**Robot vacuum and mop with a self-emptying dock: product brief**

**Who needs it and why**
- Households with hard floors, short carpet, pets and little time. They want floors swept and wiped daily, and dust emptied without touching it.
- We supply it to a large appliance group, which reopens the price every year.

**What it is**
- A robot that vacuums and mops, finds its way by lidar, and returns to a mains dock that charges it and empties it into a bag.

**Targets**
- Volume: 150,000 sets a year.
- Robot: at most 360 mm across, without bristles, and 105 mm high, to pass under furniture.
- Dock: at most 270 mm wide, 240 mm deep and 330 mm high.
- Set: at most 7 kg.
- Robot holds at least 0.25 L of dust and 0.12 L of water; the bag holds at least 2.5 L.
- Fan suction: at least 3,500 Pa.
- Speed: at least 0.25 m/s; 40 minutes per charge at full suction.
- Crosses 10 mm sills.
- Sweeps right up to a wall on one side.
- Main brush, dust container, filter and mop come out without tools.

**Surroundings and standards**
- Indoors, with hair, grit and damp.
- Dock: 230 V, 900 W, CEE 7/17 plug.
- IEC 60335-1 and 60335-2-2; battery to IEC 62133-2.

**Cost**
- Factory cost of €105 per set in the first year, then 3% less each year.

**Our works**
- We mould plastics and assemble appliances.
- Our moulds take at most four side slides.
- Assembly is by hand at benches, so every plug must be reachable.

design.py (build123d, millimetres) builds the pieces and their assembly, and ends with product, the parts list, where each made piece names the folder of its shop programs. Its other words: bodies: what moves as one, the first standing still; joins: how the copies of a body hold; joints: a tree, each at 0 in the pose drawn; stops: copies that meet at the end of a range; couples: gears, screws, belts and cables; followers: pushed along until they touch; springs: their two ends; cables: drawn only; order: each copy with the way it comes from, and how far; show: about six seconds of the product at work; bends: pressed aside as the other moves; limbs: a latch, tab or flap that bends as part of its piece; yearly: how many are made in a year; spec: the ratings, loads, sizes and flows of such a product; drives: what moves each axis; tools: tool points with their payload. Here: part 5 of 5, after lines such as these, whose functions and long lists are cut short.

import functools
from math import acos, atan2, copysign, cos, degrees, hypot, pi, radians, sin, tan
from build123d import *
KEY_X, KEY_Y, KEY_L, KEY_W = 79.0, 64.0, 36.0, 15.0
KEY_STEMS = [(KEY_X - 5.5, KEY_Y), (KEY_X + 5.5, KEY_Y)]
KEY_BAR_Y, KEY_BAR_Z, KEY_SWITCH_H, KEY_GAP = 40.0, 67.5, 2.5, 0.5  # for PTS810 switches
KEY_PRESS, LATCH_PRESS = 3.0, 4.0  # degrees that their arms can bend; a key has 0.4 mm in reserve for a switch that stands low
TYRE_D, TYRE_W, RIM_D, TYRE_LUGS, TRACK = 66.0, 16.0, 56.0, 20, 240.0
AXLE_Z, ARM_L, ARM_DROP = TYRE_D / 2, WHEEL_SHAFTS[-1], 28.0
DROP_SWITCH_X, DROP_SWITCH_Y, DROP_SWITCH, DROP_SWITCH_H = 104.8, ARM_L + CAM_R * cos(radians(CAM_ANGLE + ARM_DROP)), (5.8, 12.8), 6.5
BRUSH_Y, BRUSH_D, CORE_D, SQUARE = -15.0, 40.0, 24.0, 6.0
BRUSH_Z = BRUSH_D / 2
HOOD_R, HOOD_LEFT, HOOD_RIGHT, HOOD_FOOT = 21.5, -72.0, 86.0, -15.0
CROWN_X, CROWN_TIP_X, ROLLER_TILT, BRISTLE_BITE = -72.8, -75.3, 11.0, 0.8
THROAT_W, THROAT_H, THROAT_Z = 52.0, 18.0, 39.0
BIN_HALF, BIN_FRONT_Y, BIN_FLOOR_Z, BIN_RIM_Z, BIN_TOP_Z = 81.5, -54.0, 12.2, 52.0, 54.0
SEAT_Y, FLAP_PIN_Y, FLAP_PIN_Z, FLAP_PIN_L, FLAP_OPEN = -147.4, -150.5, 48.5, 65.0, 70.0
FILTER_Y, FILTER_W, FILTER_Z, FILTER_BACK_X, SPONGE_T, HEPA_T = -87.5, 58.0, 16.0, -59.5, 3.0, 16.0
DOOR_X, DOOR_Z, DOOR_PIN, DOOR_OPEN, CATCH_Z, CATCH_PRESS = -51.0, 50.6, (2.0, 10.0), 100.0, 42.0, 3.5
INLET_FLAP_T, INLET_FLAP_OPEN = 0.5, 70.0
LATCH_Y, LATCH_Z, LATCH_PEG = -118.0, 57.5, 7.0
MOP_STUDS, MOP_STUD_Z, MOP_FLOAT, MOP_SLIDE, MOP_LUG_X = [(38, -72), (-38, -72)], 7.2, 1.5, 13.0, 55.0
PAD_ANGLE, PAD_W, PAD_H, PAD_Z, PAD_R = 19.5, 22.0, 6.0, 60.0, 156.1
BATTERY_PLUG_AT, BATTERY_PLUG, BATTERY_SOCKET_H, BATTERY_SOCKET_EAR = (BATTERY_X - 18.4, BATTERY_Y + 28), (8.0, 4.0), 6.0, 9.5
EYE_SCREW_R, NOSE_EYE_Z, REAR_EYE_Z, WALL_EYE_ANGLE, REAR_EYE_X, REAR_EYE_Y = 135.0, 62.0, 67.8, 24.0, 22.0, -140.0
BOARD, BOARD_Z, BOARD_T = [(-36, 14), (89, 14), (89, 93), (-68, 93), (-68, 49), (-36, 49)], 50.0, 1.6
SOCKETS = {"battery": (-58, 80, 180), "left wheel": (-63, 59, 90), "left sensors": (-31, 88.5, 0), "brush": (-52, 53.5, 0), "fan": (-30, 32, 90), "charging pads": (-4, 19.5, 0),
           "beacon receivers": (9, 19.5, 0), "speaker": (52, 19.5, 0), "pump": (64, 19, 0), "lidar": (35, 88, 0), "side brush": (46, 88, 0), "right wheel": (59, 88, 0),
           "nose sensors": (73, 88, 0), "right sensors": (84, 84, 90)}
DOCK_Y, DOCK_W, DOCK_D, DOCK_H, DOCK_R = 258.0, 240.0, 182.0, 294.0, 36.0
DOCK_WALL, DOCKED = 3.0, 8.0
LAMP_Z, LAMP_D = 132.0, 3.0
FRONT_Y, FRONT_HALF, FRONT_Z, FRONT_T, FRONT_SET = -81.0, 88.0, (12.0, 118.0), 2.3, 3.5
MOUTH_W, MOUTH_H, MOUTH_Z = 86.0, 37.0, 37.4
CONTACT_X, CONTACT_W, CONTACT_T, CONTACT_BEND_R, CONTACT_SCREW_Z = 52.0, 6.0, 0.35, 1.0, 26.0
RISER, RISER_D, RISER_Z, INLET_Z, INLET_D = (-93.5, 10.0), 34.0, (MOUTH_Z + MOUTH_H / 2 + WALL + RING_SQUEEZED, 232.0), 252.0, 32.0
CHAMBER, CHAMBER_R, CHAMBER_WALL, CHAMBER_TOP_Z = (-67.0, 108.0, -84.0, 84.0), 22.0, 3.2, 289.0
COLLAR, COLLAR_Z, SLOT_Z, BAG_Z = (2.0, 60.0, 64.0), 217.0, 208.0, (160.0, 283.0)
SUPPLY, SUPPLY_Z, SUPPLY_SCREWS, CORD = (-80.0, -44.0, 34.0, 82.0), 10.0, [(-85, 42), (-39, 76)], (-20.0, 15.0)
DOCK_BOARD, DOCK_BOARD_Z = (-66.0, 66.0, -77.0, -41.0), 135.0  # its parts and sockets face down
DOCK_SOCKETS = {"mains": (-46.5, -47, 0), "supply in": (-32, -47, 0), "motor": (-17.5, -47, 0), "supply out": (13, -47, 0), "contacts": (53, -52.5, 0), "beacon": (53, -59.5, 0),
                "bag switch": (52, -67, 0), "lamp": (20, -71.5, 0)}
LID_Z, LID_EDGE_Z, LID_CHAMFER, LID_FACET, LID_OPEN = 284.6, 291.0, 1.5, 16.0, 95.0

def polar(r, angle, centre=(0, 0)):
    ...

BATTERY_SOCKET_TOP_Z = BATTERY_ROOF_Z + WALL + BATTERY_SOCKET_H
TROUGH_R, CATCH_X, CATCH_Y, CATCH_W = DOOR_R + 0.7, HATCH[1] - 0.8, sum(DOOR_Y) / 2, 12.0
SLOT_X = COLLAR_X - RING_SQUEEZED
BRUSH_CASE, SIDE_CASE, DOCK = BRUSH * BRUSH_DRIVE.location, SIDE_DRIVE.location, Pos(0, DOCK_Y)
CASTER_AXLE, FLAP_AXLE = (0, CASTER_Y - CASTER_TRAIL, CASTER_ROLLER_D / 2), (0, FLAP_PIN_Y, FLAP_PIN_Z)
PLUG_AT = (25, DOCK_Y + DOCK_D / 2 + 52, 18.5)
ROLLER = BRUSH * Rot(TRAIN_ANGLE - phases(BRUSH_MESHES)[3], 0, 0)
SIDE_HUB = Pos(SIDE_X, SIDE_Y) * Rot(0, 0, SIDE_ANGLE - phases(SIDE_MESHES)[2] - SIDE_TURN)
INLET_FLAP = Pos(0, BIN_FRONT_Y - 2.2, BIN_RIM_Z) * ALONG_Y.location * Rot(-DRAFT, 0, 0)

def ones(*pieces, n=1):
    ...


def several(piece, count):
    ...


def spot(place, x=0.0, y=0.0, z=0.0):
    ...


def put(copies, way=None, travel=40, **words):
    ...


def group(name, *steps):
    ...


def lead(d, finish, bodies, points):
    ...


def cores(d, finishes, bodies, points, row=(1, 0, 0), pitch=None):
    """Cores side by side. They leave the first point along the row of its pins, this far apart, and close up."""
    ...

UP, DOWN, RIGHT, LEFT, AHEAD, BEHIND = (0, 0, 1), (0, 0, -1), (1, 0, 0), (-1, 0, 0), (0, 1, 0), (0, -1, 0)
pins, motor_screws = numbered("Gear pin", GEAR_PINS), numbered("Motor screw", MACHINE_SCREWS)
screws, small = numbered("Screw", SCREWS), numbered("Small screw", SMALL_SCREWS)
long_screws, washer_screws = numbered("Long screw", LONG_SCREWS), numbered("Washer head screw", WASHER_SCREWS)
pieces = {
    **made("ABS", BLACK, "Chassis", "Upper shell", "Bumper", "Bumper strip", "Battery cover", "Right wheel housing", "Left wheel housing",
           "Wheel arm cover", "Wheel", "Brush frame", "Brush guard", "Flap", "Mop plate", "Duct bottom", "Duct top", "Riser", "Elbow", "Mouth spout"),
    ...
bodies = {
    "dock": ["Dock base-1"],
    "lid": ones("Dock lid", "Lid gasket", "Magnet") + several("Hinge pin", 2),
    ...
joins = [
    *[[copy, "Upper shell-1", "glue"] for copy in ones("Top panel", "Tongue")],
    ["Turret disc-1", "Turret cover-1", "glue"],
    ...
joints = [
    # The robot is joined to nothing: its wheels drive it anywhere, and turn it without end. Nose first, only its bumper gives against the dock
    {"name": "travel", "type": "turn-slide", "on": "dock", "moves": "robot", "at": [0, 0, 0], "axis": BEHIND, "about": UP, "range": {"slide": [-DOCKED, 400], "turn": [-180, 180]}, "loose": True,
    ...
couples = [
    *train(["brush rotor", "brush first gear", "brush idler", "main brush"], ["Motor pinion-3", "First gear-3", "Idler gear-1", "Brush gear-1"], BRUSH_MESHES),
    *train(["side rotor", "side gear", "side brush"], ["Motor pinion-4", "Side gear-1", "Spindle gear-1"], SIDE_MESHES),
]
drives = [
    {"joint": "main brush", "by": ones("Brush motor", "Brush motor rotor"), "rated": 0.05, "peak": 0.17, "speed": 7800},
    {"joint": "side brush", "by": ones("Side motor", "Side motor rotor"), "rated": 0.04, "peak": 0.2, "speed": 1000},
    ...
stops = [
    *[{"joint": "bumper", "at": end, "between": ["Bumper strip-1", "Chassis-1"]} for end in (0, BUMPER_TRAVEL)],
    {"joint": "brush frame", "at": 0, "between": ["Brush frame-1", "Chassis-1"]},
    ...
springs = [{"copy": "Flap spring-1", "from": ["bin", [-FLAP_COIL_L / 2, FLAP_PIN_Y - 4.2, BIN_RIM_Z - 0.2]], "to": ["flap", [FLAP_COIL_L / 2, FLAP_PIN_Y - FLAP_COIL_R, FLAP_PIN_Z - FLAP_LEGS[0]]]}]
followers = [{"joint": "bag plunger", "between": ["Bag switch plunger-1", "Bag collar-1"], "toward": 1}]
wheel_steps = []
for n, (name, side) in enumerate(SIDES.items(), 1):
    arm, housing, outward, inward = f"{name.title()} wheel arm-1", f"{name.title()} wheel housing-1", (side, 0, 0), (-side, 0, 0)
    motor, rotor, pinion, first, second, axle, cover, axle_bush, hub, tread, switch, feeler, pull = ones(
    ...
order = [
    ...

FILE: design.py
    group("caster", put("Caster fork-1"), put("Caster roller-1", DOWN), put("Caster pin-1", RIGHT)),
    put("@caster", DOWN), put("Caster stem-1", UP),
    *wheel_steps,
    put(screws["wheel housings"] + washer_screws["drop switches"], UP, 60),

    group("brush drive", put("Brush gear case-1"), put(pins["brush"], LEFT), put(ones("Brush motor", "Brush motor rotor"), RIGHT), put(motor_screws["brush"], LEFT), put("Motor pinion-3", LEFT),
          put("First gear-3", LEFT), put(ones("Brush bearing", "Brush bearing ring"), LEFT), put("Brush gear-1", LEFT), put("Idler gear-1", LEFT), put("Brush gear cover-1", LEFT), put(small["brush"], LEFT)),
    group("brush unit", put("Brush frame-1"), put("Brush duct-1", BEHIND), put("@brush drive", LEFT, 60), put(small["brush case"], LEFT)),
    put("@brush unit", UP, 80), put(washer_screws["pivots"], UP, 60),
    group("bumper", put("Bumper-1"), put("Front window-1", AHEAD), put("Side window-1", RIGHT), put("Bumper strip-1", DOWN), put(small["strip"], DOWN)),
    put("@bumper", UP, 80), put(washer_screws["guides"], UP, 70), put(several("Bumper spring", 2), UP, 70),
    group("side drive", put("Side gear case-1"), put(pins["side"], DOWN), put(ones("Side motor", "Side motor rotor"), UP), put(motor_screws["side"], DOWN), put("Motor pinion-4", DOWN),
          put("Side gear-1", DOWN), put("Spindle gear-1", DOWN), put("Side gear cover-1", DOWN), put(small["side"], DOWN)),
    put("@side drive", UP, 80), put(screws["side drive"], UP, 60),
    put(several("Fan washer", 2), UP, 70),
    group("fan", put(ones("Blower", "Blower wheel")), put("Fan gasket-1", RIGHT)),
    put("@fan", UP, 80), put(washer_screws["fan"], UP, 70),
    group("pump", put("Air pump-1"), put("Air nozzle-1", LEFT)),
    put("@pump", UP, 60), put(screws["pump"], UP, 60),
    put("Main board-1", UP), put(screws["main board"], UP),
    group("turret", put("Turret cover-1"), put("Turret disc-1", UP)),
    group("shell", put("Upper shell-1"), put("@turret", DOWN, 80), put(ones("Lidar base", "Lidar head"), DOWN, 80), put(small["lidar"], DOWN, 60), put("Keys-1", DOWN, 60),
          *[put(f"Charging pad-{n}", spot(Rot(0, 0, side * PAD_ANGLE), y=-1)) for n, side in ((1, 1), (2, -1))],
          put(several("Obstacle sensor", 2) + several("Beacon receiver", 2), DOWN, 60), put(small["shell fittings"], DOWN, 60)),
    put("@shell", UP, 80), put(screws["shell"], DOWN, 60), put("Top panel-1", UP), put("Tongue-1", UP),
    put("Battery-1", DOWN), put("Battery cover-1", DOWN), put(screws["battery"], DOWN),
    group("cap", put("Bearing cap-1"), put("Cap bush-1", LEFT)),
    group("roller", put("Roller core-1"), put("Roller plug-1", RIGHT), put("Roller pin-1", RIGHT),
          *[put(copy, spot(Rot(*ROLLER.orientation) * Rot(angle, 0, 0), z=1)) for copy, angle in zip(several("Roller blade", 2) + several("Bristle row", 2), (0, 180, 90, 270))],
          put("@cap", RIGHT)),
    put("@roller", turn={"at": [CROWN_X, BRUSH_Y, BRUSH_Z], "axis": AHEAD, "angle": ROLLER_TILT}, path=[[6, 0, 0], [0, 0, -60]]),
    group("guard", put("Brush guard-1"), put("Scraper strip-1", DOWN)),
    put("@guard", DOWN),
    group("side brush", put("Side brush hub-1"), *[put(f"Bristle tuft-{n}", spot(Rot(*SIDE_HUB.orientation), x=side)) for n, side in ((1, 1), (2, -1))]),
    put("@side brush", DOWN), put(small["side hub"], DOWN),
    group("flap", put("Flap-1"), put("Flap seal-1", AHEAD), put("Flap spring-1", BEHIND), put("Flap pin-1", RIGHT, 70)),
    group("door", put("Bin door-1"), put("Door gasket-1", DOWN)),
    group("bin lid", put("Bin lid-1"), put("@door", UP), put("Door pin-1", BEHIND), put("Door pin-2", AHEAD)),
    group("mop", put("Mop plate-1"), put(several("Mop cushion", 2), UP), put(several("Hook tape", 4) + ["Wick strip-1"], DOWN), put("Mop pad-1", DOWN)),
    group("bin", put("Bin-1"), put("@flap", UP), put(several("Drip valve", 2), UP, 60), put("Inlet flap-1", path=[[0, -10, 0], [0, 0, 40]]), put("@bin lid", UP), put(["Bin latch-1", "Filler plug-1"], UP),
          put(small["latch"], UP), put("Sponge filter-1", LEFT), put("HEPA filter-1", LEFT), put("Tank valve-1", RIGHT), put(washer_screws["mop"], DOWN), put("@mop", path=[[0, 0, 0.2 - MOP_FLOAT], [0, MOP_SLIDE, 0], [0, 0, -30]])),
    put("@bin", BEHIND, 130),
    # dock
    group("front", put("Dock front-1"), put(several("Dock contact", 2), AHEAD), put(small["contacts"], AHEAD)),
    group("duct", put("Duct bottom-1"), put("Duct top-1", UP), put(ones("Beacon", "Duct ring"), UP), put(small["beacon"], UP)),
    group("mouth", put("Mouth spout-1"), put("Mouth seal-1", BEHIND)),
    group("motor", put(ones("Dock motor", "Dock motor rotor")), put("Upper motor cup-1", UP)),
    group("bag", put("Dust bag-1"), put("Bag collar-1", LEFT), put("Duct ring-2", LEFT)),
    group("lid", put("Dock lid-1"), put(ones("Lid gasket", "Magnet"), DOWN)),
    group("chamber", put("Bag chamber-1"), put("Elbow-1", LEFT), put("Riser-1", DOWN), put(ones("Bag switch", "Bag switch plunger"), UP, 160), put(["Motor filter-1", "Magnet-2"], UP, 160)),
    group("tower", put("Dock tower-1"), put("@chamber", UP, 240), put(screws["chamber"], DOWN), put("Dock board-1", DOWN, 80), put(screws["dock board"], DOWN, 80),
          put("@bag", UP, 140), put("@lid", UP), put("Hinge pin-1", AHEAD), put("Hinge pin-2", BEHIND)),
    group("dock", put("Dock base-1"), put(several("Foot", 4), DOWN), put("Cord grip-1", AHEAD), put("@front", path=[[0, 6, 0], [0, 0, 30], [0, 22, 0], [0, 0, 130]]), put(washer_screws["dock front"], UP, 150),
          put("Lamp-1", path=[[0, 15, 0], [0, 0, 30]]), put("@duct", path=[[0, 13, 0], [0, 0, 150]]), put(long_screws["duct"], UP, 150), put("@mouth", BEHIND), put("Duct plug-1", DOWN),
          put("Power supply-1", UP, 150), put(screws["supply"], UP, 150),
          put("Motor can-1", UP, 150), put(screws["can"], UP, 150), put(ones("Lower motor cup", "Exhaust filter"), UP, 150), put("@motor", UP, 150), put("@tower", UP, 100), put(long_screws["tower"], DOWN, 160)),
    put("@dock", AHEAD, 100), put("Mains plug-1", UP),
]


def driving(slide, turn, rolled, seconds, clock):
    wheel = lambda side: round(degrees((rolled + side * radians(turn) * TRACK / 2) / AXLE_Z))
    return {"move": {"travel.slide": slide, "travel.turn": turn, "right wheel": wheel(1), "left wheel": wheel(-1), "caster roller": round(degrees(rolled / CASTER_AXLE[2])),
                     "lidar": round(720 * clock), "fan": round(1440 * clock), "main brush": round(720 * clock), "side brush": round(540 * clock)}, "seconds": seconds, "steady": True}


def harness(name, d, finishes, *points, end="robot"):
    """From a socket of the main board; the last point may lie on another body."""
    x, y, turn = SOCKETS[name]
    return cores(d, finishes, ["robot"] * len(points) + [end], [(x, y, BOARD_Z + BOARD_T + 2), *points], (*polar(1, turn), 0))


def dock_socket(name, depth):
    return tuple((Pos(0, 0, DOCK_BOARD_Z) * Rot(0, 180, 0) * Pos(*DOCK_SOCKETS[name][:2], depth)).position)


def dock_harness(name, d, finishes, *points):
    """From a low-voltage socket of the dock board."""
    return cores(d, finishes, ["dock"] * (len(points) + 1), [spot(DOCK, *p) for p in (dock_socket(name, 3.6), *points)])


def mains_harness(name, d, *points):
    """From a mains socket of the dock board: its two cores join in a sheath just under the plug."""
    x, y, z = dock_socket(name, 15)
    tails = [spot(DOCK, x, y, z - drop) for drop in (0, 8, 15)]
    return cores(1.8, MAINS, ["dock"] * 3, tails, pitch=7.92) + [lead(d, "black rubber", ["dock"] * (len(points) + 1), [tails[-1], *[spot(DOCK, *p) for p in points]])]


# Rails
#   230 V, 4 A: plug, cord grip, 6.3 A fuse on the dock board; through its relay to the dock motor, and to the power supply. All three leads are sheathed.
#   20 V, 1.2 A: power supply, dock board (relay coil; 5 V for controller, beacon, lamp and bag switch), 1.5 A fuse, contacts, charging pads, 1 A charger.
#     The robot docks after half a turn, so its right pad, which is plus, meets the dock's left contact.
#   14.4 V, 4.3 A running, 7.8 A peak: battery with its thermistor, AWG 18 cores and 10 A plugs, 6.3 A fuse, power switch of the main board.
#   5 V, 1 A: step-down converter, for lidar, pump and speaker. 3.3 V, 0.5 A: regulator, for controller, radio, gyroscope, encoders and sensors.
# Drivers and inputs, each with the lead to the socket of its name
#   Brush motor, 0.7 A, 2 A when jammed, and side motor, 0.12 A, 0.6 A when jammed: a MOSFET, a shunt and a freewheel diode each. Air pump, 0.16 A: a MOSFET and a diode.
#   Blower, 2.4 A: its own driver, with speed command and speed signal. Lidar, 0.4 A: its own driver, with serial data.
#   Cliff sensors, wheel drop switches, bumper switches, obstacle sensors, beacon receivers: inputs of the controller.
#   There is no stop button and no brake: either key, or a dropped wheel, stops the drives. A long press on the start key switches the robot off.
PLUS, MINUS, DATA = "red plastic", "black plastic", "white plastic"
TWO, THREE, MAINS = (PLUS, MINUS), (PLUS, MINUS, DATA), ("brown plastic", "blue plastic")
BATTERY_CRIMPS = (SOCKETS["battery"][0], SOCKETS["battery"][1] + 5)  # inside the plug; its socket lies on the board, and opens forward
CORD_WAY = [(53, -46, 91), (69, -42, 84), (86, -34, 76), (92, -30, 58), (92, -28, 30), (92, -14, 12), (88, 12, 10), (64, 34, 10), (20, 42, 10), (-10, 52, 12),
            *[(CORD[0], y, CORD[1]) for y in (74, 84, 96, 106)], (-18.5, 120, 15.5), (-9, 134, 16.5), (7, 142, 18), (PLUG_AT[0], PLUG_AT[1] - DOCK_Y, PLUG_AT[2])]
# Each lead has some 150 mm more slack than is drawn, so that the shell and the tower stand beside their bases while they are plugged in; the cord is 1.5 m long
CABLES = [
    *cores(2, THREE, ["robot"] * 7, [(*BATTERY_CRIMPS, 56), (BATTERY_CRIMPS[0], 97, 56.5), (-53, 106, 60), (-43, 107, 60.5), (-34, 102, 55), (-31.6, 99, 46), (*BATTERY_PLUG_AT, BATTERY_SOCKET_TOP_Z)], pitch=3.96),
    *harness("left wheel", 1, THREE, (-64, 56, 61), (-62, 50, 65), (-58, 44, 63), (-55, 42, 56), (-55, 45, 45), (-58.6, 48.5, 34), end="left arm"),
    *harness("right wheel", 1, THREE, (56, 89, 62), (49, 92.5, 65), (45, 97, 59), (45, 95, 48), (48, 82, 44), (53, 68, 40), (55, 55, 35), (58.6, 48.5, 33), end="right arm"),
    *harness("brush", 1.2, TWO, (-48, 51, 59), (-43, 47, 60), (-40, 41, 60), (-39, 36, 59), (-41.2, 31, 57), end="brush frame"),
    *harness("side brush", 1, TWO, (47, 89, 60), (50, 94, 67), (55, 100, 67), (58, 104, 61.4)),
    *harness("fan", 1.2, THREE, (-31, 25, 63), (-38, 15, 67), (-49, 0, 66), (-65, -21, 65), (-83, -43, 64), (-100, -64, 60.5)),
    *harness("pump", 1, TWO, (67, 13, 61), (74, -4, 62), (84, -26, 60), (100, -61, 58), (110, -84, 54.5)),
    *harness("speaker", 0.8, TWO, (53, 12, 61), (62, -14, 58), (88, -43, 49), (98, -52, 31), (101, -54, 17.4)),
    *harness("lidar", 0.8, THREE, (32, 83.5, 61), (27, 80, 63)),
    *[core for side, finish in zip((1, -1), TWO) for core in harness("charging pads", 1.6, [finish], (side * 3 - 4, 12, 63), (side * 20 - 2, -20, 65), (side * 33, -52, 65), (side * 42, -118, 63.5), (side * 47.5, -134.2, 62.8))],
    *[core for side in (1, -1) for core in harness("beacon receivers", 0.7, THREE, (side * 2 + 9, 10, 65), (side * 17 + 3, -20, 68.5), (side * 28, -52, 68.5), (side * 24, -110, 67.5), (side * REAR_EYE_X, -136.6, 66.8))],
    *harness("nose sensors", 0.7, THREE, (73, 92, 63), (71, 104, 67), (62, 121, 67), (43, 133, 64), (15, 130, 63), (3, 131.6, 61)),
    *harness("nose sensors", 0.7, THREE, (75, 93, 61), (84, 98, 66), (100, 88, 68), (110, 73, 69), (114, 61, 66), (120.2, 53.5, 61)),
    *harness("right sensors", 0.7, THREE, (85, 90, 61), (87, 102, 59), (85, 118, 53), (72, 130, 47), (52, 134, 38), (40, 136, 27), (37, 137, 18.9)),
    *harness("left sensors", 0.7, THREE, (-31, 89, 59), (-30, 95, 62), (-27, 106, 55), (-33, 124, 38), (-37, 135, 26), (-37, 137, 18.9)),
    *harness("left sensors", 0.7, THREE, (-32, 89, 59), (-33, 93, 64), (-39, 97, 64), (-47, 99, 55), (-60, 102, 46), (-74, 110, 36), (-78, 116, 24.3)),
    *harness("left sensors", 0.7, THREE, (-30, 89, 59), (-28, 94, 60), (-22, 98, 50), (-8, 101, 42), (20, 103, 40), (42, 101, 28), (58, 100, 20), (72, 103, 21), (77.9, 115.9, 22.6)),
    *harness("right sensors", 0.7, THREE, (90, 84, 62), (102, 82, 64), (111, 71, 64), (116.5, 62, 55), (119, 58, 38), (120, 57, 18.9)),
    *harness("right sensors", 0.7, TWO, (90, 85, 64), (98, 80, 68.5), (103.5, 73, 68.5), (DROP_SWITCH_X, 68.5, 63.6)),
    *harness("left sensors", 0.7, THREE, (-34, 87, 60), (-46, 80, 64.5), (-72, 80, 65), (-102, 82, 64), (-111, 71, 64), (-116.5, 62, 55), (-119, 58, 38), (-120, 57, 18.9)),
    *harness("left sensors", 0.7, TWO, (-35, 88, 61), (-47, 83, 66), (-72, 83, 67), (-98, 80, 68.5), (-103.5, 73, 68.5), (-DROP_SWITCH_X, 68.5, 63.6)),
    *mains_harness("mains", 5.6, *CORD_WAY),
    *mains_harness("supply in", 4.6, (37, -48, 91), (50, -48, 81), (68, -44, 77), (82, -36, 68), (86, -33, 50), (86, -32, 26), (84, -16, 10), (70, 8, 9), (40, 30, 10), (10, 33, 10), (-16, 40, 13), (-32, 46, 18), (-44.1, 48, 20)),
    *mains_harness("motor", 4.6, (21, -48, 90), (35, -49, 76), (58, -42, 72), (76, -31, 71), (85, -27, 60), (86, -26, 44), (86, -20, 24), (82, -5, 17), (68, 9, 16), (50, 14, 10), (35, 18, 10), (25.5, 21, 18), (23.2, 22, 32.1)),
    *dock_harness("supply out", 1.4, TWO, (-13, -47, 120), (-20, -44, 106), (-34, -26, 86), (-46, 4, 66), (-54, 24, 42), (-58, 34.2, 30)),
    *dock_harness("contacts", 1.6, [PLUS], (-54, -53, 120), (-60, -58, 100), (-60, -66, 66), (-58, -68, 32), (-54, -72, 24), (-CONTACT_X, -78.6, 22.6)),
    *dock_harness("contacts", 1.6, [MINUS], (-52, -54, 120), (-44, -61, 96), (-20, -63, 70), (20, -64, 66), (50, -66, 62), (59, -68, 50), (58, -69, 32), (54, -72, 24), (CONTACT_X, -78.6, 22.6)),
    *dock_harness("beacon", 0.8, THREE, (-52, -60, 120), (-44, -65, 98), (-22, -67, 76), (-8, -69, 67), (-5.5, -73.6, 64)),
    *dock_harness("lamp", 0.8, TWO, (-19, -72, 125), (-13, -76, 123), (-4, -80, 128), (0, -85.3, LAMP_Z)),
    *dock_harness("bag switch", 0.8, TWO, (-53, -66, 124), (-60, -62, 119), (-70, -52, 121), (-77, -34, 128), (-80.5, -24, 136), (-81.5, -22, 145), (-80, -20, 155), (-73, -6, 176),
                  *[(SLOT_X + 1.2, RISER[1], SLOT_Z + z) for z in (-10, -4, 0.1)]),
]

product = {
    "name": "Lidar robot vacuum and mop with self-emptying dock",
    "yearly": 150000,
    "pieces": pieces,
    "bodies": bodies,
    "joins": joins,
    "joints": joints,
    "couples": couples,
    "drives": drives,
    "stops": stops,
    "springs": springs,
    "followers": followers,
    "limbs": [
        {"name": "latch", "of": "Bin latch-1", "box": [[-15, -45, -1], [15, -5, 15]], "at": [0, LATCH_Y - 5, LATCH_Z + 0.5], "axis": RIGHT, "range": [0, LATCH_PRESS]},
        {"name": "door catch", "of": "Bin door-1", "box": [[CATCH_X - 3, CATCH_Y - CATCH_W, CATCH_Z - 4], [CATCH_X + 2, CATCH_Y + CATCH_W, BIN_RIM_Z - 0.2]], "at": [CATCH_X - 0.85, CATCH_Y, BIN_RIM_Z - 0.2],
         "axis": AHEAD, "range": [0, CATCH_PRESS]},
        {"name": "inlet flap", "of": "Inlet flap-1", "box": [[-THROAT_W, -30, -1], [THROAT_W, -4.5, 2]], "at": spot(INLET_FLAP, 0, -4.5, INLET_FLAP_T), "axis": LEFT, "range": [0, INLET_FLAP_OPEN]},
        *[{"name": name, "of": "Keys-1", "box": [[x0, KEY_BAR_Y + 4, -20], [x0 + KEY_L / 2 + 1, KEY_Y + KEY_W, 12]], "at": [x, KEY_BAR_Y + 4, KEY_BAR_Z + 0.6], "axis": LEFT, "range": [0, KEY_PRESS]}
          for name, x0, (x, _) in zip(("start key", "home key"), (KEY_X - KEY_L / 2 - 1, KEY_X), KEY_STEMS)],
    ],
    "bends": [[contact, other] for contact in several("Dock contact", 2) for other in several("Charging pad", 2)] + [[copy, "Bin-1"] for copy in ones("Mouth seal", "Brush duct") + several("Mop cushion", 2)]
    + [["Brush duct-1", "Brush frame-1"], ["Mouth seal-1", "Bin lid-1"]],
    "tools": [{"on": "Bin-1", "at": [0, FILTER_Y, THROAT_Z], "payload_kg": 0.5}],
    "cables": CABLES,
    "order": order,
    "show": [
        driving(200, 0, -200, 1, 1), driving(200, 180, -200, 1.3, 2.3), driving(380, 180, -20, 0.8, 3.1), driving(-DOCKED, 180, -408, 1.5, 4.6),
        {"move": {"dock fan": 3600, "flap": FLAP_OPEN}, "seconds": 0.6}, {"move": {"flap": 0}, "seconds": 0.2}, {"move": {"lid": LID_OPEN}, "seconds": 1},
    ],
    "spec": {
        "grams": 6000,
        "volts": 230, "watts": 900,
        "flows": [
            {"of": "air", "in": [0, BRUSH_Y - HOOD_R - 3, THROAT_Z], "out": [0, FILTER_Y, THROAT_Z - 10], "open": {"inlet flap": INLET_FLAP_OPEN}, "bore": 14},
            {"of": "air", "in": spot(DOCK, 0, FRONT_Y, MOUTH_Z), "out": spot(DOCK, CHAMBER[0] + 15, RISER[1], INLET_Z), "bore": 26},
        ],
    },
}
